A regional lawn-care contractor sends small crews out with several machines on each truck. It needs a battery-powered autonomous rotary lawn mower that one person can drive up a ramp, set down on an uneven lawn and leave working while the crew trims edges. The machines work outdoors in wet grass and showers, ride on the truck every day and are serviced in the contractor's own depot.

The contractor already uses one navigation scanner on all its machines, and this mower must carry it with a clear view all round. The scanner is 85 mm across and 80 mm tall, has its window 26 to 54 mm above its foot, and fixes by four M4 threads on a 56 mm circle. A satellite antenna, 44 mm tall, needs open sky.

The blade must stop when the machine is lifted, bumped or opened, or when a stop is pressed.

The maker is a small machinery builder with machining, forming, welding and assembly of its own. It has regular suppliers for castings, mouldings, extrusions, printed parts, heat treatment, coatings, electronics and standard components.

| Need | Target or limit |
|---|---|
| Volume | 50 a year |
| Length, width, height | 1,100 mm each at most |
| Mass | 90 kg at most |
| Cutting width | 450 mm at least |
| Cutting height | 40 to 85 mm, set remotely |
| Blade speed | 3,000 rpm |
| Ground speed | 1.3 m/s at least |
| Supply and running time | 48 V, 800 W average, 1.5 h |
| Truck ramp | climb and hold on 15°, wet |
| Uneven ground | every wheel stays down with one raised 100 mm |
| Blade stop | 2 s at most |
| Person pressing on either end of the base | 500 N |
| Deck striking a fixed root | no damage at 1.3 m/s |
| Truck transport | 3 g shocks |

## Design

**What the ramp and the lawn ask**

I budget 70 kg, but the pieces add up to nearer 82 kg, so I size everything at 82 kg. That is 201 N on each of four wheels. A 15° ramp pulls back with 804 × sin 15° = 208 N. Turning on dry grass, with friction of about 0.7, is harder on the drives than climbing.

**Four driven wheels that steer by skidding**

Two driven wheels with castors would scuff the lawn less. On wet boards with friction 0.4, though, even two thirds of the weight on the driven pair grips with only 804 × 0.966 × 0.4 × 2/3 = 207 N. That is no more than the 208 N needed and leaves nothing for steering. Four driven wheels grip with 311 N.

I make the track wider than the wheelbase, 900 against 750 mm. In a spot turn each 220 mm tyre then needs 141 N × 375/586 × 0.11 m = 9.9 N m. With those two lengths exchanged it would be 11.9 N m. A wheel that carries 1.6 times its share needs 15.9 N m. The geared motors give 16 N m continuously and 32 N m at peak, at 130 rpm, which is 1.5 m/s.

**Keeping all four tyres down**

A rigid base lifts a wheel on the first hump. Springs soft enough to follow 50 mm, about 4 N/mm, would sink 30 mm when a wheel takes 60% more load, and the cut would sink too.

So each side's wheels sit on a rocker, and a differential bar ties both rockers so that the base takes their mean angle. One wheel raised 100 mm tilts its rocker by 7.7°. The base follows by half, which leaves 3.8° at the pivot against stops at 6°.

Each rocker is two laser-cut 5 mm plates of 6061, 28 mm apart on turned standoffs. A milled block between them hangs from the side rail and holds a 20 mm pin in two composite bushes.

A person pressing 500 N on an end of the base loads the bar's pivot with 500 × 381/321 = 594 N, about 300 N a link. The 30 × 15 mm bar then sees 300 × 359 / 2,106 = 51 MPa at its bore; 6061-T6 yields at about 240.

**Wheel drives that carry no weight**

A wheel straight on the motor's shaft would save the chain, but every knock at the tyre would then reach a shaft that allows only 1.5 kN across it. The motor would also hang down to 65 mm above the ground.

I put the motor 90 mm up the rocker and join it to the axle by an 06B chain on two 15-tooth sprockets. The motor's body now clears the ground by 115 mm, and the axle's own two 6203 bearings carry the wheel. Peak chain pull is 32 N m / 22.9 mm = 1.4 kN, just inside the shaft's limit. It puts 1.4 × 51.5/22 = 3.3 kN on the inboard bearing, and the wheel's own load in a turn can bring that to about 4 kN. The static rating is about 4.8 kN, so the peak is for seconds only.

The motor has to be short, 64 mm. Its back passes the deck's front link screws by 3.5 mm.

**A base that can be altered**

At 50 a year, with sensors that will change, I prefer 40 mm T-slot profile to a welded frame. Brackets and sensors bolt on anywhere, and no welding jig is needed. The rails are sawn, drilled and tapped. A 4 mm floor squares the frame and carries the battery and power units.

**One blade in a spun bowl**

Two 240 mm blades would cover the width, but at 3,000 rpm their tips reach only 38 m/s, slow for a bar blade in wet grass. One blade cuts 528 mm at 83 m/s. The motor drives it directly.

The bowl is spun from 3 mm 5052, which gives a round wall without a seam. Bent sheets welded at front and rear join it to a carrier of square steel tube.

**Raising the deck, and letting it give**

Raising the whole machine on its wheels would lift the scanner and the centre of gravity with the cut. I lift only the deck, on a parallelogram of two rear arms and two front links. One self-locking actuator covers cuts from 35 to 95 mm in 70 mm of its 75 mm stroke, in about 9 s.

A 40 mm slot in the actuator's eye lets a front roller carry the deck over humps. The eye hangs from a sprung lever that opens at 59 N/mm × 5 mm × 50/74 = 200 N. The 14 kg deck hangs with about 137 N at most, so its weight alone leaves the lever shut. A blow opens it and trips the bump sensor; so does a 3 g shock on the truck.

**A hood shaped by the scanner's view**

A straight-sided box over the base would hide the ground to 5.7 m from the machine's middle. Four flat panels that lean in by 30° leave a cap only 252 mm long. The middle of the scanner's window stands 63 mm above it, so the cap hides the ground to about 1.9 m ahead and 2.5 m over its corners, and the antenna hides more behind it. Two ultrasonic sensors watch close in, at front and rear.

The panels are laser-cut, bent 5052, riveted to corner strips and an inner frame. A moulded hood of this size would need a large tool for 50 a year.

**Power, and stopping the blade**

A 25 Ah pack would hold just the 1,200 Wh that 1.5 h takes, and any wear would miss the need. The 48 V, 35 Ah pack holds 1,680 Wh. Its 91 cells stand in one layer in a 330 × 170 mm case, and it weighs 10.3 kg. At 5 A it charges in about 7 h, overnight.

A stop opens two contactors in series, but the blade controller keeps a separate 24 V logic supply, so it can still brake. Blade and rotor hold about 0.5 × 0.022 × 314² = 1.1 kJ, which goes into a resistor on the floor. At 6 N m the main braking, from 314 down to 40 rad/s, takes 0.022 × 274/6 = 1.0 s; with 0.1 s for relay and controller and 0.4 s for the slow last turns I estimate 1.5 s.

The lift, bump and near sensors act through gates, without software. Spring brakes hold each wheel with 0.6 × 25 = 15 N m, or 545 N in all; on the wet ramp the tyres' grip of 311 N is the limit.

**Cables across moving joints**

Wheel cables follow the rockers and rise near the pivots, where they move least. Blade and actuator cables hang in slack loops. All pass the floor in split glands, so plugs stay on. Hood cables run along the hinge line between clips, where opening only twists them.

**Assembly and service**

The frame and floor come first, then the differential, the deck, the rockers built on the bench, the electrics and the hood. The blade goes on last, after the stops are proved. Two screws, reached from inboard, free each motor to tension its chain. The hood tips 69° forward on gas springs.

**Check against the brief**

The changes called for below are not yet in the model that follows. All of them hold up its release.

- Volume: met; only the spun pieces need formers.
- Size: met, 970 × 980 × 986 mm; the bumper may use the rest of the length and width.
- Mass: about 82 kg by estimate; to be weighed. The bumper and the other changes share the 8 kg left and may bring it close to 90 kg. A wheel with 1.6 times its share then needs 15.9 × 90/82 = 17.5 N m in a spot turn, more than the motors give continuously, so how long such a turn may last has to be worked out and their heating tested.
- Cutting width and height: met, 528 mm and 35 to 95 mm. The wheels reach 226 mm outside the cut on each side, and the bumper will reach up to 60 mm further, so edges are left to the crew.
- Blade and ground speed: met by rating, 3,000 rpm and 1.5 m/s, but at cuts under 60 mm the ground speed is missed for now: the risk of a root strike holds it to 0.4 m/s.
- Running time: met by calculation with a new pack. With a tenth held back, it gives 1,680 × 0.9 = 1,512 Wh for the 800 × 1.5 = 1,200 Wh needed. Worn to 80% it gives 1,210 Wh, under 1% to spare, so there the need isn't shown to be met; the wear at which the pack must be replaced has to be worked out and the run tested.
- Ramp: met by calculation with the deck raised, 5.7 N m a wheel against 16, and a pull of 208 N against 311 N of wet grip, climbing or holding. At the lowest cut the deck would ground at the ramp's head, so it must be raised first.
- Uneven ground: met, 3.8° of 6°.
- Blade stop: about 1.5 s by estimate; to be tested. In tall grass the lift sensors see the grass, so the machine must be raised further before they act. A load sensor at each axle must join the gates; its threshold has to be worked out, allowing for the chain's pull on the same axle, and tested on humps. The bump sensor feels only blows on the deck from ahead; elsewhere a near sensor must see the obstacle first. That misses the need: a bumper with switches must go all round, outside the tyres, in the 60 mm a side that the size limit leaves and clear of the ramp and of a 100 mm hump.
- 500 N on an end: the bar holds; the whole path is to be tested.
- Root strike: missed. The lever absorbs about 10 J, and 82 kg at 1.3 m/s brings 69 J. It protects the actuator up to about 0.5 m/s, so for now the controller holds the mower to 0.4 m/s at cuts under 60 mm. At higher cuts a root taller than the deck's lip, which is 49 mm up at a 60 mm cut, would still be struck at full speed; that too stays open until the links are changed. The links must trail instead of lead, so that a blow lifts the deck; the deck's travel, pivots that keep the rear arms off the differential bar and the bump sensor's new place have to be worked out and a strike tested. A blow in reverse will then press the deck down, so the mower must back slowly.
- Transport and rain: to be tested.
- Scanner's view: met on the level, as its window begins 5 mm above the antenna's top; looking down to the rear, the antenna is in the way, and what it will still hide once it stands on the arm called for below has to be worked out. The fixing is met, with four M4 screws on a 56 mm circle.
- Antenna's open sky: missed. The scanner, 88 mm ahead of it, hides the sky there up to about 55°. An arm must carry the antenna further out at the same height, without hanging in the hand's way to the stop button; its length has to be worked out and reception tested.

Some other weak spots remain to be settled. Until the links are changed, the deck is pushed on leading ones, 22° from upright at the lowest cut, so there the roller may lock on a step of a few millimetres and trip the bump sensor. At the top cut the deck floats less than 40 mm before it meets the differential bar; the deck's new travel must leave room for the full float. The near sensors see the lawn itself from about 0.6 m, so I set their zones to 0.5 m; whether the mower can stop within that from full speed has to be worked out, and its speed lowered if not. I accept that the hood opens without a tool, because the main switch lies under it; opening it stops the wheels and the blade.

design.py (build123d, millimetres) builds the pieces and their assembly, and ends with product, the parts list, where each made piece names the folder of its shop programs. Its other words: bodies: what moves as one, the first standing still; joins: how the copies of a body hold; joints: a tree, each at 0 in the pose drawn; stops: copies that meet at the end of a range; loops: pins that close a linkage; couples: gears, screws, belts and cables; rolls: how it runs on the floor; springs: their two ends; cables: drawn only; order: each copy with the way it comes from, and how far; show: about six seconds of the product at work; along: threaded on before the wire is fixed; yearly: how many are made in a year; spec: the ratings, loads, sizes and flows of such a product; drives: what moves each axis. Part 1 of 5:

FILE: design.py
"""Yard.bot robotic lawn mower. +x is forward, -y its right side, z up from the lawn."""
import math

from build123d import *


# ---------------------------------------------------------------- frame
FRAME_L, FRAME_W, FRAME_Z = 762, 720, 386  # over the rails; underside
RAIL, SLOT_W, SLOT_LIP, SLOT_DEEP, RAIL_CORE = 40, 8.5, 4.5, 12.2, 6.8  # T-slot profile 40 x 40, slot 8
RAIL_R, RAIL_VOID, RAIL_VOID_AT, RAIL_TAP = 3, 5, 16, 25
RAIL_Z, RAIL_TOP = FRAME_Z + RAIL / 2, FRAME_Z + RAIL
END_X, SIDE_Y = (FRAME_L - RAIL) / 2, (FRAME_W - RAIL) / 2  # middles of the end and side rails
SIDE_RAIL_L, MIDDLE_RAIL_L = FRAME_L - 2 * RAIL, FRAME_W - 2 * RAIL
PLATE_T, FLOOR_T = 3, 4  # deck and brackets; floor and shelf, which take M4 threads
FLOOR_Z = RAIL_TOP + FLOOR_T
FRAME_SCREW_SINK = 15  # the corner screws bear on the profile's core, not on its lips
FLOOR_SIDE_X, FLOOR_END_Y = (-240, 80, 300), (-235, 235)  # floor screws along the rails
SEAL_RING, SEAL_W, SEAL_T, SEAL_SQUEEZE = (708, 666), 15, 9, 2.6  # foam dam inside the floor screws
CLEAR = {3: 3.2, 4: 4.5, 5: 5.5, 6: 6.6, 8: 9, 10: 11}  # clearance holes
EDGE, SHEET_EDGE = 0.4, 0.3  # broken edges of turned pieces; of plates, deck, hood panels and rail ends, where a hand meets them
WASHER_T, O_RING = 1.6, 2  # ISO 7089 M6 and M8; cord
PITCH = {3: 0.5, 4: 0.7, 5: 0.8, 6: 1, 8: 1.25, 10: 1.5}

# ---------------------------------------------------------------- rockers
ROCKER_T, ROCKER_GAP, ROCKER_OUT = 5, 28, 378  # plates; outer face from the middle of the robot
GAP_OUT = ROCKER_OUT - ROCKER_T
GAP_IN, GAP_MID = GAP_OUT - ROCKER_GAP, GAP_OUT - ROCKER_GAP / 2
ROCKER_IN = GAP_IN - ROCKER_T
PIVOT_Z, STOP_Z, ROCK = 273, 368, 6  # pivot, stop pin, swing each way
CROWN_Z, ARCH_Z = 382, 254  # top and underside of the arch
SHOULDER, KNEE, HAUNCH = (148, 349), (352, 222), (150, 241)  # corners of the outline
AXLE_END_R = 48
BRACES, CORNER_PIN = [(116, 343), (220, 210)], (335, 208)
CLIP_AT, CLIP_EYE = (170, 290), (-12.5, 6.3)  # cable clip on the inner plate
GAUGE, GAUGE_AT, GAUGE_SCREWS, GAUGE_FOOT = (36, 22, 12), (-70, 272), 54, 3  # lift sensors look down from the inner plates and see the lawn drop away
STANDOFF_D, PIVOT_D = 16, 19.97
PIVOT_BUSH, PIVOT_BUSH_D, PIVOT_BUSH_L, PIVOT_FLANGE_D, PIVOT_FLANGE_T = 20, 23, 11.5, 30, 1.5  # steel-backed bushes, an O-ring round each flange
BLOCK_T, BLOCK_TOP, BLOCK_HALF, BLOCK_FOOT_R, BLOCK_SCREW_X = 24.8, 424, 62, 19, 28
BLOCK_STEP = FRAME_W / 2 - (GAP_MID - BLOCK_T / 2)  # depth of the step that lies under the rail
STOP_SLOT_W, BLOCK_WINDOW_D, BLOCK_WINDOW_UP = 18, 44, 54

# ---------------------------------------------------------------- wheels and their drives
AXLE_X, TYRE_D, TYRE_W, WHEEL_Y = 375, 220, 65, 450
AXLE_Z = TYRE_D / 2
BEAD_D, RIM_W, RIM_LIP_D, RIM_T, RIM_BEND = 100, 48, 126, 2.5, 5  # the rim of a 2.50-4 tyre
RIM_BOLT_R, VALVE_ANGLE, VALVE_Z, VALVE_R, TREAD_BLOCKS = 36, 30, 12.5, 38, 30
HUB_D, HUB_FLANGE_D, HUB_FLANGE_T, HUB_IN, HUB_OUT = 32, 84, 5, 18, 28
HUB_CAP_D, HUB_CAP_T, HUB_CAP_WELL, HUB_CAP_FLOOR, HUB_CAP_BORE = 40, 9, 27, 4, 8.5
CHAIN_PITCH, CHAIN_LINKS, TEETH, CHAIN_SLOPE = 9.525, 34, 15, 34  # 06B chain between the plates
CHAIN_C = (CHAIN_LINKS - TEETH) / 2 * CHAIN_PITCH - 0.25  # as set: the slack run bows 4
CASE_R, CASE_WALL, CASE_H, CASE_END, CASE_SCREWS = 36, 3, 27.6, 3, [(48, 21), (61, 21)]  # chain case; its end and screws from the motor
SPROCKET_PCD = CHAIN_PITCH / math.sin(math.pi / TEETH)
SPROCKET_T, SPROCKET_L, SPROCKET_HUB, CHAIN_Y = 5.3, 20, 30, 354.5
MOTOR_BOSS, MOTOR_PCD, MOTOR_R, MOTOR_L, PINION_D, PINION_L = 32, 50, 45, 64, 15, 45  # the front lift links swing past the motors' backs
MOTOR_NECK, MOTOR_CAN_R, MOTOR_CAN_L = 10, 42, 36  # the can leaves room for a driver on the screws beside it
MOTOR_PLATE_R, MOTOR_PLATE_T, MOTOR_EAR_W, MOTOR_CLAMP_X, TENSION = 33, 5, 24, 55, 5  # the motor slides 5 each way on its plate, which takes up 3% of chain wear
MOTOR_FACE, CLINCH_HOLE = ROCKER_IN - MOTOR_PLATE_T, 8.7
AXLE_D, COLLAR_D, BEARING_D, BEARING_W, BEARING_GAP = 17, 22, 40, 12, 10  # two 6203 bearings
SEAL_D, SEAL_H = 35, 7  # lip seal 22 x 35 x 7
HOUSING_D, HOUSING_L, HOUSING_FLANGE_D, HOUSING_FLANGE_T, HOUSING_PCD, AXLE_HOLE = 50, 42, 94, 6, 82, 30
AXLE_BLOCK_WALL, AXLE_BLOCK_BORE, AXLE_BLOCK_LEG = 7, 64, 22  # ties the two plates together round each axle
BEARING_STACK = 2 * BEARING_W + BEARING_GAP
CAP_D, CAP_T, CAP_DOME_D, CAP_H, CAP_PCD, PINION_HOLE = 50, 11, 30, 18, 40, 27  # covers the end of the motor's shaft; the chain is oiled behind it
AXLE_START = CHAIN_Y - SPROCKET_T / 2  # the axle's own z runs outward from here
AXLE_GROOVE, AXLE_COLLAR, AXLE_SEAT, AXLE_L = (y - AXLE_START for y in (ROCKER_OUT, ROCKER_OUT + BEARING_STACK, WHEEL_Y - HUB_IN, WHEEL_Y + HUB_OUT - 1))
AXLE_KEYS = [(SPROCKET_L / 2, 16, PINION_D), (AXLE_SEAT + 20, 25, AXLE_D)]  # middle, length, shaft; DIN 6885 keys 5 x 5
KEY_W, KEY_DEEP, KEY_HUB = 5, 3, 2.3
CLIP_GROOVE_D, CLIP_GROOVE_W, AXLE_TAP = 16.2, 1.1, 16  # DIN 471 circlip 17

# ---------------------------------------------------------------- differential
BALL_W, SPACER_L, ROD_END_H = 12, 8, 36  # M8 rod ends
DIFF_Z, DIFF_T, DIFF_H, DIFF_HANGER_T, DIFF_SCREW_Y = 328, 15, 30, 10, 25  # bar and hanger
DIFF_L = 2 * (GAP_MID - BALL_W / 2 - SPACER_L)
DIFF_FACE = -SIDE_RAIL_L / 2 + DIFF_HANGER_T
DIFF_X = DIFF_FACE + WASHER_T + 1.1 + DIFF_T / 2
DIFF_TAP, DIFF_ROD_L, SMALL_BUSH_D = 18, 75, 12

# ---------------------------------------------------------------- deck and its lift
DECK_X, DECK_R, DECK_TOP, DECK_LIP_R, DECK_LIP_Z, DECK_FLARE, DECK_SHOULDER = -20, 278, 190, 288, 68, 8, 40
TUBE, TUBE_WALL, TUBE_R, CARRIER_Y, CARRIER_Z = 25, 2, 4, 225, 250
POST_X, POST_FOOT, POST_BOLT_Z, ACTUATOR_Z = (385, -400), 98, (108, 128), 173
CARRIER_X = (POST_X[1] - TUBE / 2, 426)
CRUSH_D, CRUSH_HOLE, CRUSH_SINK, LINK_SLEEVE_BORE = 12, 12.2, 15, 8.5  # sleeves round the screws, welded into a chamfer in both walls of the tubes and ground flush
CARRIER_IN, CARRIER_OUT = CARRIER_Y - TUBE / 2, CARRIER_Y + TUBE / 2
SKIRT_Z, NOSE_TOP, TAIL_TOP, TAIL_X, TAIL_WALL_X, TAIL_WALL_W = 84, 148, 230, (230, 285), 332, 220
LIFT_X, LIFT_Z, LIFT_RUN = (284, -275), 366, 128  # upper pivots, front and rear; how far ahead the lower ones lie
LIFT_DROP = LIFT_Z - CARRIER_Z
LIFT_L = math.hypot(LIFT_RUN, LIFT_DROP)
LIFT_SHAFT_D, LIFT_BUSH_D, ARM_T, LIFT_HANGER_T, LIFT_SCREW_X, LIFT_ROD_L = 16, 18, 6, 10, 13.5, 130  # shaft and arms
LIFT_SHAFT_L, LIFT_TAP = FRAME_W + 2 * (LIFT_HANGER_T + 2), 16
LINK_Y, ARM_Y = CARRIER_OUT + SPACER_L + BALL_W / 2, CARRIER_OUT + 2.2
PIN_HOLE = 10.1  # for the 10 mm shoulder screws
ACTUATOR_Y, ACTUATOR_W, ACTUATOR_TOP, ACTUATOR_IN, ACTUATOR_TUBE = 195, 33, (398, RAIL_Z), 214, 150
FLOAT, EYE_W, EYE_TOP, EYE_FOOT, EYE_SLOT_W, EYE_STUD = 40, 16, 11, 62, 10.2, 14  # the slot in the actuator's eye lets the deck ride up
FORK_W, FORK_H, FORK_SCREWS, FORK_REACH, FORK_SPACER_L = 50, 34, 24, 17, 10  # behind the front rail
LEVER_X = FRAME_L / 2 - RAIL - FORK_REACH  # the actuator hangs from a sprung lever, which gives way when the deck is struck
LEVER_W, LEVER_DROP, LEVER_WEB, LEVER_NOSE, LEVER_EYE_R, LEVER_TAIL, LEVER_TAIL_R = 43, 43, 48, ACTUATOR_TOP[0] - LEVER_X, 11, (-73, -6), 7
COIL_X, COIL_D, COIL_WIRE, COIL_TURNS, COIL_PRELOAD = -50, 32, 5, 5.5, 5  # 59 N/mm: 200 N at the actuator as fitted, 870 N at the stop
COIL_L = RAIL / 2 + LEVER_DROP - PLATE_T
BUMP_SENSOR, SONAR, SONAR_SCREWS, SENSOR_FOOT = (32, 30, 16), (60, 32, 26), 76, 4  # over the lever's web; under each end rail
SONAR_DROP = 20  # the rear one hangs on spacers, so that its beam passes under the latch's knob
ROLLER_D, ROLLER_W, ROLLER_X, ROLLER_BELOW = 63, 53, 323, 10  # the anti-scalp roller runs ahead of the deck's lip and below it
ROLLER_Z, ROLLER_FORK_W, ROLLER_FORK_TOP = DECK_LIP_Z - ROLLER_BELOW + ROLLER_D / 2, 60, 131
BLADE_Z, BLADE_L, BLADE_W, BLADE_T, CUT = 79, 524, 50, 3, (35, 95)  # blade and all that drives it
EDGE_Y, EDGE_FROM, BEVEL, LAND = 31, 140, 30, 0.3
WING_Y, WING_W, WING_FROM, WING_ANGLE, WING_BEND = 31, 22, 165, 25, 6
BLADE_PILOT, BLADE_PIN_X, BLADE_PIN_D, BLADE_SHAFT_D = 32, 28, 8, 20
ADAPTER_D, ADAPTER_T, ADAPTER_HUB, ADAPTER_H, ADAPTER_KEY, ADAPTER_KEY_TO = 76, 10, 36, 50, 6, 12.8
BLADE_WASHER_D, BLADE_WASHER_T, DOUBLER_D, BLADE_MOTOR_PCD, BLADE_MOTOR_HOLE = 46, 5, 220, 136, 65
BLADE_MOTOR_Z = DECK_TOP + PLATE_T

# ---------------------------------------------------------------- hood
HOOD_Z, HOOD_TOP, TOP_L, TOP_W, PANEL_T, STRIP_T, SEAM = 433, 880, 248, 214, 1.5, 2, 2.5
SIDE_LEAN = math.degrees(math.atan2((FRAME_W - TOP_W) / 2, HOOD_TOP - HOOD_Z))
END_LEAN = math.degrees(math.atan2((FRAME_L - TOP_L) / 2, HOOD_TOP - HOOD_Z))
SIDE_H, END_H = ((HOOD_TOP - HOOD_Z) / math.cos(math.radians(lean)) for lean in (SIDE_LEAN, END_LEAN))
VENT_X, VENT_UP, VENT_L, VENT_H = 187, 10, 104, 12
TOP_FLANGE, CAP_RIVETS, RIVET_HOLE = 24, (180, 188), 5
HOOD_FRAME_Z, HOOD_FRAME_OPENING, HOOD_FRAME_PAD, TAB_BEND = FLOOR_Z + SEAL_T - SEAL_SQUEEZE, (670, 634), (-239, 264), 4  # the frame inside the hood
SIDE_TABS, END_TABS = [(-273, 50, 42), (0, 130, 78), (273, 50, 42)], [(0, 600, 42)]  # middle, width, reach up the panel
SIDE_RIVETS, REAR_RIVETS = [(-273, 28), (0, 28), (273, 28), (-48, 65), (48, 65)], [(x, 28) for x in (-270, -130, 130, 270)]
STRIP_FROM, STRIP_TO, STRIP_LEG, STRIP_TAB, STRIP_TAB_W, STRIP_RIVETS, STRIP_RIVET_OUT = 26, 570, 22, 62, 32, (192, 424), 50
HINGE_Y, HINGE_L, HINGE_HOLES, HINGE_UP, HINGE_OFF, HINGE_T = 133, 96, 70, 20, 4, 2
HINGE_X, HINGE_Z = FRAME_L / 2 + HINGE_OFF, HOOD_Z + HINGE_OFF * math.tan(math.radians(END_LEAN / 2))
STRUT_X, STRUT_Y, STRUT_L, STRUT_STROKE, STRUT_EYE_W = (105, -238), 292, 585, 250, 10  # gas springs
CLEVIS, CLEVIS_X, CLEVIS_PIN, CLEVIS_HOLE, CLEVIS_SCREWS = 30, (-9, 35), 19, 8.2, (13, 27)  # channel 30 x 30 x 3
STAY_REACH, STAY_RIVET_AT, STAY_SLOT_FROM, STAY_W, STAY_SLOT_W, STAY_RIVET_D = 580, 320, 20, 16, 6.3, 4  # two bars that slide on each other end the hood's swing
STAY_SPACERS, STAY_PLAY = (7, 3), 0.2
LATCH_T, LATCH_GAP, LATCH_SCREWS, LATCH_Z = 4, 3, [(-18, 28), (18, 28)], RAIL_Z + 1  # rear of the hood
LATCH_THREAD, LATCH_TRAVEL, LATCH_CLEAR = 20, 6, 1  # its lock nut sets the plunger this far from the rail
BUFFER_AT, BUFFER_D, BUFFER_H = (-306, 302), 20, 6  # the falling hood lands on two of them
HARNESS_CLAMPS = (220, 380)  # up the inside of the front panel
HOOD_CLIP_AT, AERIAL_CLIP_AT = (48, 70), (45, 300)  # rivets in the front and the right panel
FLOOR_CLIP_AT, HARNESS_D, AERIAL_D, P_CLIP_T = (235, 289), 13, 6, 1.8  # the hood's cables are clamped on each side of the hinge
STOP_AT, RESET_AT, CHARGE_AT, BLADE_ANTENNA_AT, PUCK_X = (0, 400), (60, 400), (0, 290), (-187, 295), -88
LIDAR_BASE_D, LIDAR_NECK_D, LIDAR_BASE_H, LIDAR_FLANGE_T, LIDAR_WELL_D, LIDAR_PCD, LIDAR_BASE_PCD, LIDAR_CABLE_HOLE = 116, 88, 23, 6, 76, 56, 102, 22
LIDAR_RINGS, RING_STEP = (110, 76), 1.5  # O-rings under the base and under the lidar
CAP_BED = 1  # sealant under the cap
CAP_Z = HOOD_TOP + CAP_BED
CAP_TOP = CAP_Z + STRIP_T

# ---------------------------------------------------------------- under the hood
BATTERY, STRAP_Y, STRAP_W, STRAP_FOOT, PAD_T = (170, 330, 130), 100, 30, 22, 3
STRAP_H = BATTERY[2] + PAD_T - 1  # squeezes its pad by a third
STRAP_SCREW_X, BATTERY_STOP_W, BATTERY_STOP_SCREWS = BATTERY[0] / 2 + 15, 80, 60
BRACKET_SCREW_Y, LINK_HANGER_SCREWS = 18, 26
FAN_AT, FAN_PITCH, FILTER_T, FAN_T, GUARD_T = [(150, -215), (150, 215)], 71.5, 9, 25, 1.5
WHEEL_GLANDS = [(-45, -258), (-87, -258), (-87, 258), (-45, 258)]
BLADE_GLAND, ACTUATOR_GLAND, GLAND_HOLE, GLAND_SIDE = (-232, 112), (212, 200), 25.3, 7.8  # the plugs pass the bare hole; the split gland closes round a lead and two thin ones
SHELF, SHELF_X, MOUNTS, MOUNT_H = (210, 340), 217, (186, 316), 15
SHELF_Z, SHELF_RIM = FLOOR_Z + MOUNT_H + FLOOR_T, 8  # each unit stands on a rim round a window
BOARD, BOARD_T, BOARD_AT, BOARD_HOLES, BOARD_LIFT = (110, 150), 1.6, (184, 78), (100, 140), 10
BOARD_PLUGS = {  # middles of the safety board's sockets
    "left drives": (-47, 55), "supply": (-47, 39), "isolator": (-47, 25), "contactor": (-47, 10), "current sensor": (-47, -4), "blade drive": (-47, -18), "battery": (-47, -34), "right drives": (-47, -53),
    "safety relay": (-27, 66), "left fan": (-8, 67), "left lift": (5, 67), "actuator": (28, 67), "right lift": (-28, -67), "computer": (-12, -67), "right fan": (24, -67),
    "stop button": (47, 40), "radio stop": (47, 21), "hood switch": (46, 5), "bump": (47, -14), "front sonar": (47, -28), "rear sonar": (47, -42),
}
EAR, SOCKET_H = 10, 8
UNITS = {  # case, sockets, level, places (x, y, turn)
    "Wheel controller": ((130, 76, 32), 4, FLOOR_Z, [(-178, -215, 0), (-178, 215, 0)]),
    "Blade controller": ((130, 76, 40), 4, FLOOR_Z, [(-152, 0, 90)]),
    "Brake resistor": ((66, 48, 24), 1, FLOOR_Z, [(-242, -125, 90)]),  # the floor is its heat sink
    "Converter 24 V": ((74, 56, 32), 2, FLOOR_Z, [(-162, 125, 0)]),
    "Converter 12 V": ((74, 56, 32), 2, FLOOR_Z, [(-162, -125, 0)]),
    "Main fuse": ((70, 30, 30), 2, FLOOR_Z, [(-290, -125, 90)]),
    "Main switch": ((56, 56, 45), 2, FLOOR_Z, [(-285, -35, 90)]),
    "Current sensor": ((44, 30, 22), 3, FLOOR_Z, [(-290, 43, 90)]),
    "Contactor": ((60, 50, 55), 3, FLOOR_Z, [(-285, 122, 90)]),
    "Isolating contactor": ((60, 50, 55), 3, FLOOR_Z, [(-290, 208, 90)]),
    "Safety relay": ((70, 44, 40), 1, FLOOR_Z, [(63, 235, 0)]),
    "Fuse block 12 V": ((70, 30, 28), 4, FLOOR_Z, [(63, -235, 0)]),
    "Hood switch": ((36, 16, 22), 1, FLOOR_Z, [(-306, -249, 0)]),
    "Distribution block": ((130, 30, 28), 8, FLOOR_Z, [(-225, 0, 90)]),
    "Navigation computer": ((120, 110, 48), 5, SHELF_Z, [(180, -75, 90)]),
    "Cellular router": ((70, 50, 24), 3, SHELF_Z, [(285, -98, 90)]),
    "Satellite receiver": ((70, 50, 24), 2, SHELF_Z, [(285, 0, 90)]),
    "Radio stop receiver": ((70, 50, 24), 2, SHELF_Z, [(285, 98, 90)]),
    "Hood magnet": ((36, 16, 13), 0, HOOD_FRAME_Z + PLATE_T, [(-306, -274, 0)]),
}

# ---------------------------------------------------------------- helpers
UP, DOWN = (Align.CENTER, Align.CENTER, Align.MIN), (Align.CENTER, Align.CENTER, Align.MAX)
X, Y, Z = Vector(1, 0, 0), Vector(0, 1, 0), Vector(0, 0, 1)
FLIP, BOTH = Rot(180, 0, 0), (1, -1)


def polar(r, degrees):
    return r * math.cos(math.radians(degrees)), r * math.sin(math.radians(degrees))


def circle_of(pcd, count, start=0):
    return [polar(pcd / 2, start + 360 * k / count) for k in range(count)]


def corners_of(length, width):
    return [(a * length / 2, b * width / 2) for a in BOTH for b in BOTH]


def at(point, z, x=None):
    """A place whose z and x point as given."""
    return Plane(origin=Vector(point), z_dir=Vector(z), x_dir=x and Vector(x)).location


def section(points):
    """Half the section of a round piece, (r, z), ready to revolve."""
    with BuildSketch() as half:
        Polygon(*points, align=None)
    return Plane.XZ * half.sketch


def bent(points, t, *radii):
    """The section of a sheet t thick that lies to the left of points, with an inside radius at each bend."""
    near = [Vector(p) for p in points]
    ways = [(b - a).normalized() for a, b in zip(near, near[1:])]
    lefts = [Vector(-w.Y, w.X) for w in ways]
    far = [p + (m + n) * (t / (1 + m.dot(n))) for p, m, n in zip(near, lefts[:1] + lefts, lefts + lefts[-1:])]
    with BuildSketch() as sheet:
        Polygon(*near, *far[::-1], align=None)
        for p, q, a, b, r in zip(near[1:], far[1:], ways, ways[1:], radii):
            inner, outer = (q, p) if a.cross(b).Z > 0 else (p, q)
            fillet(sheet.vertices().sort_by_distance(inner)[0], r)
            fillet(sheet.vertices().sort_by_distance(outer)[0], r + t)
    return sheet.sketch


def tap_drill_depth(d, depth):
    return depth + 4 * PITCH[d]


def tapped(d, depth):
    """The room of a blind tapped hole that goes down from z = 0: thread, core hole and drill point."""
    core, deep = round(d - PITCH[d] + 0.01, 1) / 2, tap_drill_depth(d, depth)
    with BuildPart() as hole:
        revolve(section([(0, 0), (d / 2, 0), (d / 2, -depth), (core, -depth), (core, -deep), (0, -deep - 0.6 * core)]), Axis.Z)
    return hole.part


def keyway(length, width, deep):
    with BuildPart() as way:
        with BuildSketch():
            SlotOverall(length, width)
        extrude(amount=deep)
    return way.part


def key_seat(r, z):
    """The floor of a keyway in a shaft along z."""
    return at((r, 0, z), X, Z)


# ---------------------------------------------------------------- frame
RAIL_SLOT = [(SLOT_W / 2, RAIL / 2), (SLOT_W / 2, RAIL / 2 - SLOT_LIP), (12, RAIL / 2 - SLOT_LIP), (12, 13.6), (6.2, RAIL / 2 - SLOT_DEEP)]


def rail_section():
    with BuildSketch() as profile:
        RectangleRounded(RAIL, RAIL, RAIL_R)
        with PolarLocations(0, 4):
            Polygon(*RAIL_SLOT[::-1], *[(-u, v) for u, v in RAIL_SLOT], align=None, mode=Mode.SUBTRACT)
        Circle(RAIL_CORE / 2, mode=Mode.SUBTRACT)
        with GridLocations(2 * RAIL_VOID_AT, 2 * RAIL_VOID_AT, 2, 2):
            RectangleRounded(RAIL_VOID, RAIL_VOID, RAIL_R / 2, mode=Mode.SUBTRACT)
    return profile.sketch


def rail(length, cross_holes, tapped_ends, sunk=False):
    with BuildPart() as part:
        extrude(Plane.YZ * rail_section(), length / 2, both=True)
        for x in cross_holes:
            with Locations(at((x, 0, 0), Y)):
                Hole(SLOT_W / 2)
            if sunk:
                with Locations(at((x, -RAIL / 2, 0), -Y)):
                    Hole(FRAME_SCREW_SINK / 2, SLOT_DEEP)
        if tapped_ends:
            with Locations(*[at(X * s * length / 2, X * s) for s in BOTH]):
                Hole(4, RAIL_TAP)
    return part.part


def make_side_rail():
    return rail(SIDE_RAIL_L, [0], True)


def make_end_rail():
    return rail(FRAME_W, [-SIDE_Y, SIDE_Y], False, sunk=True)


def make_middle_rail():
    return rail(MIDDLE_RAIL_L, [], True)


def unit_places(name):
    return [Pos(x, y, UNITS[name][2]) * Rot(0, 0, turn) for x, y, turn in UNITS[name][3]]


def unit_ears(level):
    return [p * Pos(s * (case[0] + EAR) / 2, 0, 0) for name, (case, _, z, _) in UNITS.items() if z == level for p in unit_places(name) for s in BOTH]


def plan(places, shift=0):
    return [(p.position.X - shift, p.position.Y) for p in places]


FLOOR_SCREWS = [(x, s * SIDE_Y) for s in (-1, 1) for x in FLOOR_SIDE_X] + [(s * END_X, y) for s in BOTH for y in FLOOR_END_Y]
GLANDS = [*WHEEL_GLANDS, BLADE_GLAND, ACTUATOR_GLAND]
FAN_SCREWS = [(x + a, y + b) for x, y in FAN_AT for a, b in corners_of(FAN_PITCH, FAN_PITCH)]
MOUNT_AT = [(SHELF_X + x, y) for x, y in corners_of(*MOUNTS)]
STRAP_SCREWS = corners_of(2 * STRAP_SCREW_X, 2 * STRAP_Y)
STOP_SCREWS = corners_of(BATTERY_STOP_SCREWS, BATTERY[1] + 2 * BRACKET_SCREW_Y + 1)
STRUT_FOOT_SCREWS, STRUT_HEAD_SCREWS = ([(pin + way * x, s * STRUT_Y) for s in (-1, 1) for x in CLEVIS_SCREWS] for pin, way in zip(STRUT_X, BOTH))
HANGER_SCREWS = [(LIFT_X[0] + x, y) for x, y in corners_of(LINK_HANGER_SCREWS, 2 * (CARRIER_OUT - BRACKET_SCREW_Y))]
FLOOR_CLIP_SCREWS = [(FLOOR_CLIP_AT[0], s * FLOOR_CLIP_AT[1]) for s in (-1, 1)]
COIL_AT = (LEVER_X + COIL_X, ACTUATOR_Y)
FLOOR_TAPS = {4: [*plan(unit_ears(FLOOR_Z)), *FAN_SCREWS, *MOUNT_AT, *STRAP_SCREWS, *STOP_SCREWS]}
BOARD_POSTS = [(BOARD_AT[0] + x, BOARD_AT[1] + y) for x, y in corners_of(*BOARD_HOLES)]
SHELF_TAPS = {4: plan(unit_ears(SHELF_Z), SHELF_X), 3: [(x - SHELF_X, y) for x, y in BOARD_POSTS]}


def make_floor():
    with BuildPart() as part:
        with BuildSketch():
            RectangleRounded(FRAME_L, FRAME_W, 3)
            for d, places in ((CLEAR[6], FLOOR_SCREWS), (GLAND_HOLE, GLANDS), (CLEAR[5], STRUT_FOOT_SCREWS + HANGER_SCREWS + FLOOR_CLIP_SCREWS), (CLEAR[8], [COIL_AT]), *FLOOR_TAPS.items()):
                with Locations(*places):
                    Circle(d / 2, mode=Mode.SUBTRACT)
            with Locations(*FAN_AT):  # the air inlets are their own finger guards
                with GridLocations(10, 0, 6, 1):
                    SlotOverall(60, 6, rotation=90, mode=Mode.SUBTRACT)
        extrude(amount=FLOOR_T)
    return part.part


def make_shelf():
    with BuildPart() as part:
        with BuildSketch():
            RectangleRounded(*SHELF, 8)
            for (x, y), size in [(BOARD_AT, BOARD_HOLES), *[(places[0][:2], case[1::-1]) for case, _, z, places in UNITS.values() if z == SHELF_Z]]:
                with Locations((x - SHELF_X, y)):
                    RectangleRounded(*[side - 2 * SHELF_RIM for side in size], SHELF_RIM, mode=Mode.SUBTRACT)
            for d, places in ((CLEAR[4], corners_of(*MOUNTS)), *SHELF_TAPS.items()):
                with Locations(*places):
                    Circle(d / 2, mode=Mode.SUBTRACT)
        extrude(amount=FLOOR_T)
    return part.part


def make_hood_seal():
    """Four strips of tape, butted at the corners."""
    with BuildPart() as part:
        Box(*SEAL_RING, SEAL_T, align=UP)
        Box(*[size - 2 * SEAL_W for size in SEAL_RING], SEAL_T, align=UP, mode=Mode.SUBTRACT)
    return part.part


def make_battery_pad():
    with BuildPart() as part:
        Box(BATTERY[0] - 20, STRAP_W, PAD_T, align=UP)
    return part.part


def make_battery_strap():
    x, z = BATTERY[0] / 2 + 0.5, STRAP_H
    with BuildPart() as part:
        extrude(Plane.XZ * bent([(-x - STRAP_FOOT, 0), (-x, 0), (-x, z), (x, z), (x, 0), (x + STRAP_FOOT, 0)], STRIP_T, *[STRIP_T] * 4), STRAP_W / 2, both=True)
        with GridLocations(2 * STRAP_SCREW_X, 0, 2, 1):
            Hole(CLEAR[4] / 2)
    return part.part


def angle_bracket(width, foot, height, foot_holes, foot_d, pin=None, pin_d=0):
    """Foot on z = 0 toward +y, upright on y = 0."""
    with BuildPart() as part:
        extrude(Plane.YZ * bent([(0, height), (0, 0), (foot, 0)], PLATE_T, 4), width / 2, both=True)
        fillet(part.edges().filter_by(Axis.Y).group_by(Axis.Z)[-1] + part.edges().filter_by(Axis.Z).group_by(Axis.Y)[-1], 4)
        with Locations(*foot_holes):
            Hole(foot_d / 2)
        if pin:
            with Locations(at((pin[0], 0, pin[1]), Y)):
                Hole(pin_d / 2)
    return part.part


def screw_pair(pitch):
    return [(s * pitch / 2, BRACKET_SCREW_Y) for s in BOTH]


def make_battery_stop():
    return angle_bracket(BATTERY_STOP_W, 28, 30, screw_pair(BATTERY_STOP_SCREWS), CLEAR[4])


def make_strut_clevis():
    with BuildPart() as part:
        with BuildSketch(Plane.YZ.offset(CLEVIS_X[0])):
            Rectangle(CLEVIS, CLEVIS, align=(Align.CENTER, Align.MIN))
            with Locations((0, PLATE_T)):
                Rectangle(CLEVIS - 2 * PLATE_T, CLEVIS, align=(Align.CENTER, Align.MIN), mode=Mode.SUBTRACT)
        extrude(amount=CLEVIS_X[1] - CLEVIS_X[0])
        with Locations(at((0, 0, CLEVIS_PIN), Y)):
            Hole(CLEVIS_HOLE / 2)
        with Locations(*[(x, 0) for x in CLEVIS_SCREWS]):
            Hole(CLEAR[5] / 2)
    return part.part


def make_link_hanger():
    return angle_bracket(44, 25, RAIL_TOP - LIFT_Z + 13, screw_pair(LINK_HANGER_SCREWS), CLEAR[5], (0, RAIL_TOP - LIFT_Z), 8.5)


def make_actuator_fork():
    half, reach = FORK_W / 2, FORK_REACH + LEVER_EYE_R
    with BuildPart() as part:
        extrude(Plane.YZ * bent([(-half, reach), (-half, 0), (half, 0), (half, reach)], PLATE_T, 4, 4), FORK_H / 2, both=True)
        fillet(part.edges().filter_by(Axis.Y).group_by(Axis.Z)[-1], 6)
        with GridLocations(0, FORK_SCREWS, 1, 2):
            Hole(CLEAR[6] / 2)
        with Locations(at((0, 0, FORK_REACH), Y)):
            Hole(PIN_HOLE / 2)
    return part.part


def make_overload_lever():
    """A channel with its pivot at the origin. The spring holds its cheeks against the front rail's underside; its tail stops on the floor."""
    half, r, (tail, tail_z), ledge, heel = LEVER_W / 2, LEVER_EYE_R, LEVER_TAIL, -RAIL / 2, 8 - LEVER_DROP
    back = tail - LEVER_TAIL_R
    with BuildPart() as part:
        extrude(Plane.YZ.offset(back) * bent([(-half, 2 * r), (-half, -LEVER_DROP), (half, -LEVER_DROP), (half, 2 * r)], PLATE_T, PLATE_T, PLATE_T), LEVER_NOSE + 2 * r - back, dir=X)
        with BuildSketch(Plane.XZ) as cheek:
            with BuildLine():
                Polyline((back, tail_z), (back, -LEVER_DROP - 1), (LEVER_WEB, -LEVER_DROP - 1), (LEVER_WEB, heel), (LEVER_NOSE + r, heel), (LEVER_NOSE + r, 0))
                for x, z, radius in ((LEVER_NOSE, 0, r), (0, 0, r), (tail, tail_z, LEVER_TAIL_R)):
                    CenterArc((x, z), radius, 0, 180)
                Polyline((LEVER_NOSE - r, 0), (LEVER_NOSE - r, ledge), (r, ledge), (r, 0))
                Polyline((-r, 0), (-r, ledge), (tail + LEVER_TAIL_R, ledge), (tail + LEVER_TAIL_R, tail_z))
            make_face()
            fillet([v for v in cheek.vertices() if v.Y == ledge], 4)
            fillet(cheek.vertices().sort_by_distance((LEVER_NOSE + r, heel))[0], 2 * r)
            with Locations((0, 0), (LEVER_NOSE, 0)):
                Circle(PIN_HOLE / 2, mode=Mode.SUBTRACT)
        extrude(amount=LEVER_W, both=True, mode=Mode.INTERSECT)
        with Locations((COIL_X, 0)):
            Hole(CLEAR[8] / 2)
    return part.part


def make_overload_spring():
    return sleeve(COIL_D, COIL_D - 2 * COIL_WIRE, COIL_L, 0)


def make_float_eye():
    """It hangs on its pin at the origin; the actuator's rod screws in from below."""
    with BuildPart() as part:
        with Locations((0, 0, -EYE_FOOT)):
            Box(EYE_W, EYE_W, EYE_FOOT + EYE_TOP, align=UP)
        with BuildSketch(Plane.XZ):
            with Locations((0, -FLOAT / 2)):
                SlotOverall(FLOAT + 10, EYE_SLOT_W, rotation=90)
        extrude(amount=EYE_W, both=True, mode=Mode.SUBTRACT)
        with Locations(Pos(0, 0, -EYE_FOOT) * FLIP):
            Hole(8 / 2, EYE_FOOT - FLOAT)
    return part.part


# ---------------------------------------------------------------- rockers
def rocker_outline():
    """Seen from the side, with the lawn at y = 0."""
    axle = Vector(AXLE_X, AXLE_Z)

    def tangent(corner, way):
        to = Vector(corner) - axle
        return axle + Vector(polar(AXLE_END_R, math.degrees(math.atan2(to.Y, to.X) + way * math.acos(AXLE_END_R / to.length))))

    nose = [tangent(KNEE, -1), axle + X * AXLE_END_R, tangent(HAUNCH, 1)]
    with BuildSketch() as outline:
        with BuildLine():
            for s in BOTH:
                turn = lambda *points: [(s * Vector(p).X, Vector(p).Y) for p in points]
                Polyline(*turn(SHOULDER, KNEE, nose[0]))
                ThreePointArc(*turn(*nose))
                Line(*turn(nose[2], HAUNCH))
            ThreePointArc(SHOULDER, (0, CROWN_Z), (-SHOULDER[0], SHOULDER[1]))
            ThreePointArc(HAUNCH, (0, ARCH_Z), (-HAUNCH[0], HAUNCH[1]))
        make_face()
        for corner, radius in ((KNEE, 18), (HAUNCH, 70), (SHOULDER, 200)):
            fillet([outline.vertices().sort_by_distance((s * corner[0], corner[1]))[0] for s in BOTH], radius)
        with Locations((0, STOP_Z), *mirrored([*BRACES, CORNER_PIN])):
            Circle(CLEAR[8] / 2, mode=Mode.SUBTRACT)
        with Locations((0, PIVOT_Z)):
            Circle(10.2 / 2, mode=Mode.SUBTRACT)
        with Locations(*at_ends(HOUSING_SCREWS)):
            Circle(CLEAR[6] / 2, mode=Mode.SUBTRACT)
    return outline.sketch


def mirrored(points):
    return [(s * x, y) for s in BOTH for x, y in points]


ENDS = [Pos(e * AXLE_X, AXLE_Z) * Rot(0, 0, 90 + e * (90 - CHAIN_SLOPE)) for e in BOTH]  # on the axles, x toward the motors


def at_ends(points, start=0):
    """Places at both ends of a plate, measured along the chain from start."""
    return plan([end * Pos(start + x, y) for end in ENDS for x, y in points])


HOUSING_SCREWS = circle_of(HOUSING_PCD, 5)[1:]  # the chain runs where the fifth would be
MOTOR_SCREWS, MOTOR_CLAMPS = circle_of(MOTOR_PCD, 4, 45), [(s * MOTOR_CLAMP_X, 0) for s in BOTH]
CAP_SCREWS, CLINCH_NUTS = at_ends(circle_of(CAP_PCD, 4, 45), CHAIN_C), at_ends(MOTOR_CLAMPS, CHAIN_C)
CASE_HOLES, CASE_HOLE, CASE_PILOT = at_ends([(x, s * y) for s in BOTH for x, y in CASE_SCREWS], CHAIN_C), 4, 2.7  # for 3.5 mm screws for plastics
PLATE_TAPS = [*mirrored([CLIP_AT]), *[(GAUGE_AT[0] + s * GAUGE_SCREWS / 2, GAUGE_AT[1]) for s in BOTH]]
SINK_D = 11.4  # for ISO 10642 M5


def make_inner_plate():
    with BuildPart() as part:
        extrude(rocker_outline(), ROCKER_T, dir=Z)
        for d, places in ((MOTOR_BOSS, at_ends([(CHAIN_C, 0)])), (5, PLATE_TAPS), (CASE_HOLE, CASE_HOLES), (CLINCH_HOLE, CLINCH_NUTS)):
            with Locations(*places):
                Hole(d / 2)
    return part.part


def make_outer_plate():
    with BuildPart() as part:
        extrude(rocker_outline(), ROCKER_T, dir=Z)
        for d, places in ((PINION_HOLE, at_ends([(CHAIN_C, 0)])), (AXLE_HOLE, at_ends([(0, 0)])), (4, CAP_SCREWS)):
            with Locations(*places):
                Hole(d / 2)
    return part.part


STOP_R = STOP_Z - PIVOT_Z
STOP_SWEEP = ROCK - math.degrees((STOP_SLOT_W - STANDOFF_D) / 2 / STOP_R)  # the standoff meets the slot's end at ROCK


def pivot_block_outline():
    """Seen from the frame, with the pivot at the origin."""
    top, wide = BLOCK_TOP - PIVOT_Z, FRAME_Z - PIVOT_Z
    foot = [polar(BLOCK_FOOT_R, -20), (0, -BLOCK_FOOT_R), polar(BLOCK_FOOT_R, 200)]
    with BuildSketch() as outline:
        with BuildLine():
            ThreePointArc(*foot)
            Polyline(foot[0], (BLOCK_HALF + 3, wide + 7), (22, top), (-22, top), (-BLOCK_HALF - 3, wide + 7), foot[2])
        make_face()
        fillet([v for v in outline.vertices() if v.Y > 0], 10)
    return outline.sketch


def stop_slot():
    with BuildSketch() as slot:
        SlotArc(Edge.make_circle(STOP_R, start_angle=90 - STOP_SWEEP, end_angle=90 + STOP_SWEEP), STOP_SLOT_W)
    return slot.sketch


def make_pivot_block():
    """Outer face on z = 0; the step on top takes the rail."""
    with BuildPart() as part:
        extrude(pivot_block_outline(), BLOCK_T, dir=Z)
        with Locations((0, FRAME_Z - PIVOT_Z, BLOCK_T)):
            Box(3 * BLOCK_HALF, 2 * RAIL, BLOCK_STEP, align=(Align.CENTER, Align.MIN, Align.MAX), mode=Mode.SUBTRACT)
        extrude(stop_slot(), BLOCK_T, dir=Z, mode=Mode.SUBTRACT)
        with Locations((0, BLOCK_WINDOW_UP)):
            Hole(BLOCK_WINDOW_D / 2)
        with Locations(Pos(0, 0, BLOCK_T), FLIP):
            CounterSinkHole(PIVOT_BUSH_D / 2, PIVOT_BUSH_D / 2 + PIVOT_FLANGE_T, counter_sink_angle=90)
        with Locations((0, RAIL_Z - PIVOT_Z)):
            Hole(CLEAR[8] / 2)
            with GridLocations(2 * BLOCK_SCREW_X, 0, 2, 1):
                Hole(CLEAR[6] / 2)
    return part.part


def sleeve(d, bore, length, edge=EDGE):
    with BuildPart() as part:
        Cylinder(d / 2, length, align=UP)
        if edge:
            chamfer(part.edges().filter_by(GeomType.CIRCLE), edge)
        Hole(bore / 2)
    return part.part


def make_standoff():
    return sleeve(STANDOFF_D, 8, ROCKER_GAP)  # tapped through


def make_pivot_pin():
    return sleeve(PIVOT_D, 10, ROCKER_GAP)  # tapped through


LINK_SPACER_OUTSIDE, LINK_SPACER_BORE = [(7, 0), (7, 3), (5.2, SPACER_L)], 8.2  # the cone lets the rod end tilt


def make_link_spacer():
    with BuildPart() as part:
        revolve(section([(0, 0), *LINK_SPACER_OUTSIDE, (0, SPACER_L)]), Axis.Z)
        Hole(LINK_SPACER_BORE / 2)
    return part.part


# ---------------------------------------------------------------- wheel drives
PINION_SEAT_D, WHEEL_SEAT_D = PINION_D - 0.03, AXLE_D - 0.03
AXLE_INNER = [(PINION_SEAT_D / 2 - 0.5, 0), (PINION_SEAT_D / 2, 0.5), (PINION_SEAT_D / 2, SPROCKET_L), (AXLE_D / 2 - 0.4, SPROCKET_L), (AXLE_D / 2, SPROCKET_L + 0.4),
              (AXLE_D / 2, AXLE_COLLAR), (COLLAR_D / 2 - 0.6, AXLE_COLLAR), (COLLAR_D / 2, AXLE_COLLAR + 1.5), (COLLAR_D / 2, AXLE_SEAT)]
AXLE_OUTER = [(WHEEL_SEAT_D / 2, AXLE_SEAT), (WHEEL_SEAT_D / 2, AXLE_L - 0.8), (WHEEL_SEAT_D / 2 - 0.8, AXLE_L)]


def make_axle():
    with BuildPart() as part:
        revolve(section([(0, 0), *AXLE_INNER, *AXLE_OUTER, (0, AXLE_L)]), Axis.Z)
        with BuildSketch(Plane.XY.offset(AXLE_GROOVE)):
            Circle(AXLE_D)
            Circle(CLIP_GROOVE_D / 2, mode=Mode.SUBTRACT)
        extrude(amount=-CLIP_GROOVE_W, mode=Mode.SUBTRACT)
        for z, length, d in AXLE_KEYS:
            with Locations(key_seat(d / 2 - KEY_DEEP, z)):
                add(keyway(length, KEY_W, KEY_W), mode=Mode.SUBTRACT)
        with Locations((0, 0, AXLE_L)):
            add(tapped(8, AXLE_TAP), mode=Mode.SUBTRACT)
    return part.part


HOUSING_BORE = [(BEARING_D / 2 + 0.5, 0), (BEARING_D / 2, 0.5), (BEARING_D / 2, BEARING_STACK + 0.2), (SEAL_D / 2, BEARING_STACK + 0.2), (SEAL_D / 2, HOUSING_L - 0.5), (SEAL_D / 2 + 0.5, HOUSING_L)]
HOUSING_OUTSIDE = [(HOUSING_FLANGE_D / 2 - EDGE, 0), (HOUSING_FLANGE_D / 2, EDGE), (HOUSING_FLANGE_D / 2, HOUSING_FLANGE_T - EDGE), (HOUSING_FLANGE_D / 2 - EDGE, HOUSING_FLANGE_T),
                   (HOUSING_D / 2 + 3, HOUSING_FLANGE_T), (HOUSING_D / 2, HOUSING_FLANGE_T + 3), (HOUSING_D / 2, HOUSING_L - 1), (HOUSING_D / 2 - 1, HOUSING_L)]


def make_bearing_housing():
    with BuildPart() as part:
        revolve(section([*HOUSING_OUTSIDE, *HOUSING_BORE[::-1]]), Axis.Z)
        with Locations(*HOUSING_SCREWS):
            Hole(CLEAR[6] / 2)
    return part.part


def axle_block_outline():
    """A pentagon round the housing's screws, open toward the motor."""
    with BuildSketch() as outline:
        RegularPolygon(HOUSING_PCD / 2 + AXLE_BLOCK_WALL / math.cos(math.pi / 5), 5)
        fillet(outline.vertices(), AXLE_BLOCK_WALL)
        with Locations((CHAIN_C / 2, 0)):
            SlotCenterToCenter(CHAIN_C, AXLE_BLOCK_BORE, mode=Mode.SUBTRACT)
        split(bisect_by=Plane.YZ.offset(AXLE_BLOCK_LEG), keep=Keep.BOTTOM)
    return outline.sketch


def make_axle_block():
    with BuildPart() as part:
        extrude(axle_block_outline(), ROCKER_GAP, dir=Z)
        with Locations(*HOUSING_SCREWS):
            Hole(6 / 2)  # tapped through
    return part.part


def make_motor_plate():
    with BuildPart() as part:
        with BuildSketch() as outline:
            Circle(MOTOR_PLATE_R)
            SlotCenterToCenter(2 * (MOTOR_CLAMP_X + TENSION), MOTOR_EAR_W)
            fillet([v for v in outline.vertices() if abs(v.X) < MOTOR_PLATE_R], 10)
            Circle((MOTOR_BOSS + 0.3) / 2, mode=Mode.SUBTRACT)
            with Locations(*MOTOR_CLAMPS):
                SlotCenterToCenter(2 * TENSION, CLEAR[6], mode=Mode.SUBTRACT)
        extrude(amount=MOTOR_PLATE_T)
        with Locations(*[(x, y, MOTOR_PLATE_T) for x, y in MOTOR_SCREWS]):
            CounterSinkHole(CLEAR[5] / 2, SINK_D / 2, counter_sink_angle=90)
    return part.part


BEARING_SPACER = (BEARING_D - 0.2, SEAL_D)


def make_bearing_spacer():
    return sleeve(*BEARING_SPACER, BEARING_GAP)


CAP_WELL = CAP_T - 3
CAP_OUTSIDE = [(CAP_D / 2, 0), (CAP_D / 2, CAP_T - 1), (CAP_D / 2 - 1, CAP_T), (CAP_DOME_D / 2, CAP_T), (CAP_DOME_D / 2, CAP_H - 3), (CAP_DOME_D / 2 - 3, CAP_H)]


def make_pinion_cap():
    with BuildPart() as part:
        revolve(section([(PINION_HOLE / 2, 0), *CAP_OUTSIDE, (0, CAP_H), (0, CAP_WELL), (PINION_HOLE / 2, CAP_WELL)]), Axis.Z)
        with Locations(*circle_of(CAP_PCD, 4, 45)):
            Hole(CLEAR[4] / 2)
    return part.part

def make_chain_case():
    """One half, from the axle block round the motor's sprocket; the lower one slides out between the plates."""
    length, (near, y), (far, _) = CHAIN_C + CASE_END, *CASE_SCREWS
    with BuildPart() as part:
        with BuildSketch():
            with Locations((length / 2, 0)):
                SlotCenterToCenter(length, 2 * CASE_R)
            with Locations((CHAIN_C + near - 6, y)):
                SlotCenterToCenter(2 * (far - near + 6), 11)
            with Locations((length / 2, 0)):
                SlotCenterToCenter(length, 2 * (CASE_R - CASE_WALL), mode=Mode.SUBTRACT)
            with Locations(*[(CHAIN_C + x, y) for x, y in CASE_SCREWS]):
                Circle(CASE_PILOT / 2, mode=Mode.SUBTRACT)
            split(bisect_by=Plane.ZX.offset(0.3))
            split(bisect_by=Plane.YZ.offset(AXLE_BLOCK_LEG + 0.4))
        extrude(amount=CASE_H / 2, both=True)
    return part.part


HUB_INNER = [(HUB_D / 2 - 0.9, -HUB_IN), (HUB_D / 2 - 0.1, -HUB_IN + 0.8), (HUB_D / 2 - 0.1, RIM_T), (HUB_FLANGE_D / 2, RIM_T)]
HUB_OUTER = [(HUB_FLANGE_D / 2, RIM_T + HUB_FLANGE_T), (HUB_D / 2 + 1, RIM_T + HUB_FLANGE_T), (HUB_D / 2, RIM_T + HUB_FLANGE_T + 1), (HUB_D / 2, HUB_OUT - 0.5), (HUB_D / 2 - 0.5, HUB_OUT)]
RIM_BOLTS = circle_of(2 * RIM_BOLT_R, 4)


def make_wheel_hub():
    with BuildPart() as part:
        revolve(section([(0, -HUB_IN), *HUB_INNER, *HUB_OUTER, (0, HUB_OUT)]), Axis.Z)
        with Locations(Pos(0, 0, HUB_OUT), Pos(0, 0, -HUB_IN) * FLIP):
            CounterSinkHole(AXLE_D / 2, AXLE_D / 2 + 0.5, counter_sink_angle=90)
        Box(AXLE_D / 2 + KEY_HUB, KEY_W, 4 * HUB_OUT, align=(Align.MIN, Align.CENTER, Align.CENTER), mode=Mode.SUBTRACT)
        with Locations(*RIM_BOLTS):
            Hole(CLEAR[6] / 2)
    return part.part


HUB_CAP_OUTSIDE = [(HUB_CAP_D / 2, 0), (HUB_CAP_D / 2, HUB_CAP_T - 1), (HUB_CAP_D / 2 - 1, HUB_CAP_T)]


def make_hub_cap():
    with BuildPart() as part:
        revolve(section([(0, 0), *HUB_CAP_OUTSIDE, (0, HUB_CAP_T)]), Axis.Z)
        with Locations((0, 0, HUB_CAP_T)):
            CounterBoreHole(HUB_CAP_BORE / 2, HUB_CAP_WELL / 2, HUB_CAP_T - HUB_CAP_FLOOR)
    return part.part


RIM_LINE, VALVE_HOLE = [(HUB_D / 2, 0), (BEAD_D / 2, 0), (BEAD_D / 2, RIM_W / 2), (RIM_LIP_D / 2, RIM_W / 2)], 8.5


def make_rim_half():
    with BuildPart() as part:
        revolve(Plane.XZ * bent(RIM_LINE, RIM_T, RIM_BEND, RIM_BEND), Axis.Z)
        with Locations(*RIM_BOLTS):
            Hole(CLEAR[6] / 2)
        with Locations(at((*polar(BEAD_D / 2, VALVE_ANGLE), VALVE_Z), polar(1, VALVE_ANGLE))):
            Hole(VALVE_HOLE / 2, 2 * RIM_T)
    return part.part


# ---------------------------------------------------------------- differential and deck lift
def make_differential_bar():
    with BuildPart() as part:
        Box(DIFF_L, DIFF_H, DIFF_T)
        Hole(SMALL_BUSH_D / 2)
        with Locations(*[at(X * s * DIFF_L / 2, X * s) for s in BOTH]):
            add(tapped(8, DIFF_TAP), mode=Mode.SUBTRACT)
    return part.part


def hanger(t, drop, screw_x, hole, foot_r):
    """A plate that two screws hold to a rail's face, with a pivot drop below them, at the origin."""
    half = screw_x + 13
    with BuildPart() as part:
        with BuildSketch() as outline:
            Polygon((foot_r, -foot_r), (half, drop - 14), (half, drop + 14), (-half, drop + 14), (-half, drop - 14), (-foot_r, -foot_r), align=None)
            fillet(outline.vertices(), 8)
            Circle(hole / 2, mode=Mode.SUBTRACT)
            with Locations((-screw_x, drop), (screw_x, drop)):
                Circle(CLEAR[6] / 2, mode=Mode.SUBTRACT)
        extrude(amount=t)
    return part.part


def make_differential_hanger():
    return hanger(DIFF_HANGER_T, RAIL_Z - DIFF_Z, DIFF_SCREW_Y, 8, 20)  # tapped through


def make_lift_hanger():
    return hanger(LIFT_HANGER_T, RAIL_Z - LIFT_Z, LIFT_SCREW_X, LIFT_BUSH_D, 20)


def make_lift_shaft():
    with BuildPart() as part:
        Cylinder(LIFT_SHAFT_D / 2, LIFT_SHAFT_L)  # bright bar, h9
        with Locations(*[at(Z * s * LIFT_SHAFT_L / 2, Z * s) for s in BOTH]):
            add(tapped(8, LIFT_TAP), mode=Mode.SUBTRACT)
    return part.part


def make_lift_arm():
    with BuildPart() as part:
        with BuildSketch():
            with Locations((LIFT_L / 2, 0)):
                SlotCenterToCenter(LIFT_L, 30)
            Circle((LIFT_SHAFT_D + 0.3) / 2, mode=Mode.SUBTRACT)
            with Locations((LIFT_L, 0)):
                Circle(SMALL_BUSH_D / 2, mode=Mode.SUBTRACT)
        extrude(amount=ARM_T)
    return part.part


CARRIER_HOLES = [(LIFT_X[0] + LIFT_RUN, CRUSH_HOLE), (LIFT_X[1] + LIFT_RUN, PIN_HOLE)]
POST_HOLES = [*[(z - POST_FOOT, CRUSH_HOLE) for z in POST_BOLT_Z], (ACTUATOR_Z - POST_FOOT, PIN_HOLE)]
POST_L = CARRIER_Z - TUBE / 2 - POST_FOOT


def square_tube(start, end, holes):
    with BuildPart() as part:
        with BuildSketch(Plane.YZ.offset(start)):
            RectangleRounded(TUBE, TUBE, TUBE_R)
            RectangleRounded(TUBE - 2 * TUBE_WALL, TUBE - 2 * TUBE_WALL, TUBE_R - TUBE_WALL, mode=Mode.SUBTRACT)
        extrude(amount=end - start)
        for x, d in holes:
            with Locations(*[at((x, s * TUBE / 2, 0), Y * s) for s in BOTH]):
                CounterSinkHole(d / 2, CRUSH_SINK / 2, counter_sink_angle=90) if d == CRUSH_HOLE else Hole(d / 2)
    return part.part


def make_carrier_rail():
    return square_tube(*CARRIER_X, CARRIER_HOLES)


def make_carrier_post():
    return square_tube(0, POST_L, POST_HOLES)


def make_crush_sleeve():
    return sleeve(CRUSH_D, CLEAR[6], TUBE, 0)


def make_link_sleeve():
    return sleeve(CRUSH_D, LINK_SLEEVE_BORE, TUBE, 0)


# ---------------------------------------------------------------- deck
BOWL_LINE = [(BLADE_MOTOR_HOLE / 2, 0), (DECK_R, 0), (DECK_R, DECK_TOP - DECK_LIP_Z - DECK_FLARE - 2), (DECK_LIP_R, DECK_TOP - DECK_LIP_Z - 2)]
BOWL_BENDS = (DECK_SHOULDER - PLATE_T, 6)
BLADE_MOTOR_SCREWS = circle_of(BLADE_MOTOR_PCD, 4, 45)


def make_deck_bowl():
    """Upside down, as it is spun."""
    with BuildPart() as part:
        with BuildSketch(Plane.XZ) as wall:
            add(bent(BOWL_LINE, PLATE_T, *BOWL_BENDS))
            chamfer(wall.vertices().sort_by(Axis.X)[-2:], SHEET_EDGE)
        revolve(axis=Axis.Z)
        with Locations(*BLADE_MOTOR_SCREWS):
            Hole(CLEAR[8] / 2)
    return part.part


def deck_channel(top):
    return Plane.YZ * bent([(CARRIER_IN, SKIRT_Z), (CARRIER_IN, top), (-CARRIER_IN, top), (-CARRIER_IN, SKIRT_Z)], PLATE_T, 4, 4)


def bowl_wall(y):
    """Where a sheet at y meets the bowl."""
    return math.sqrt(DECK_R ** 2 - y ** 2)
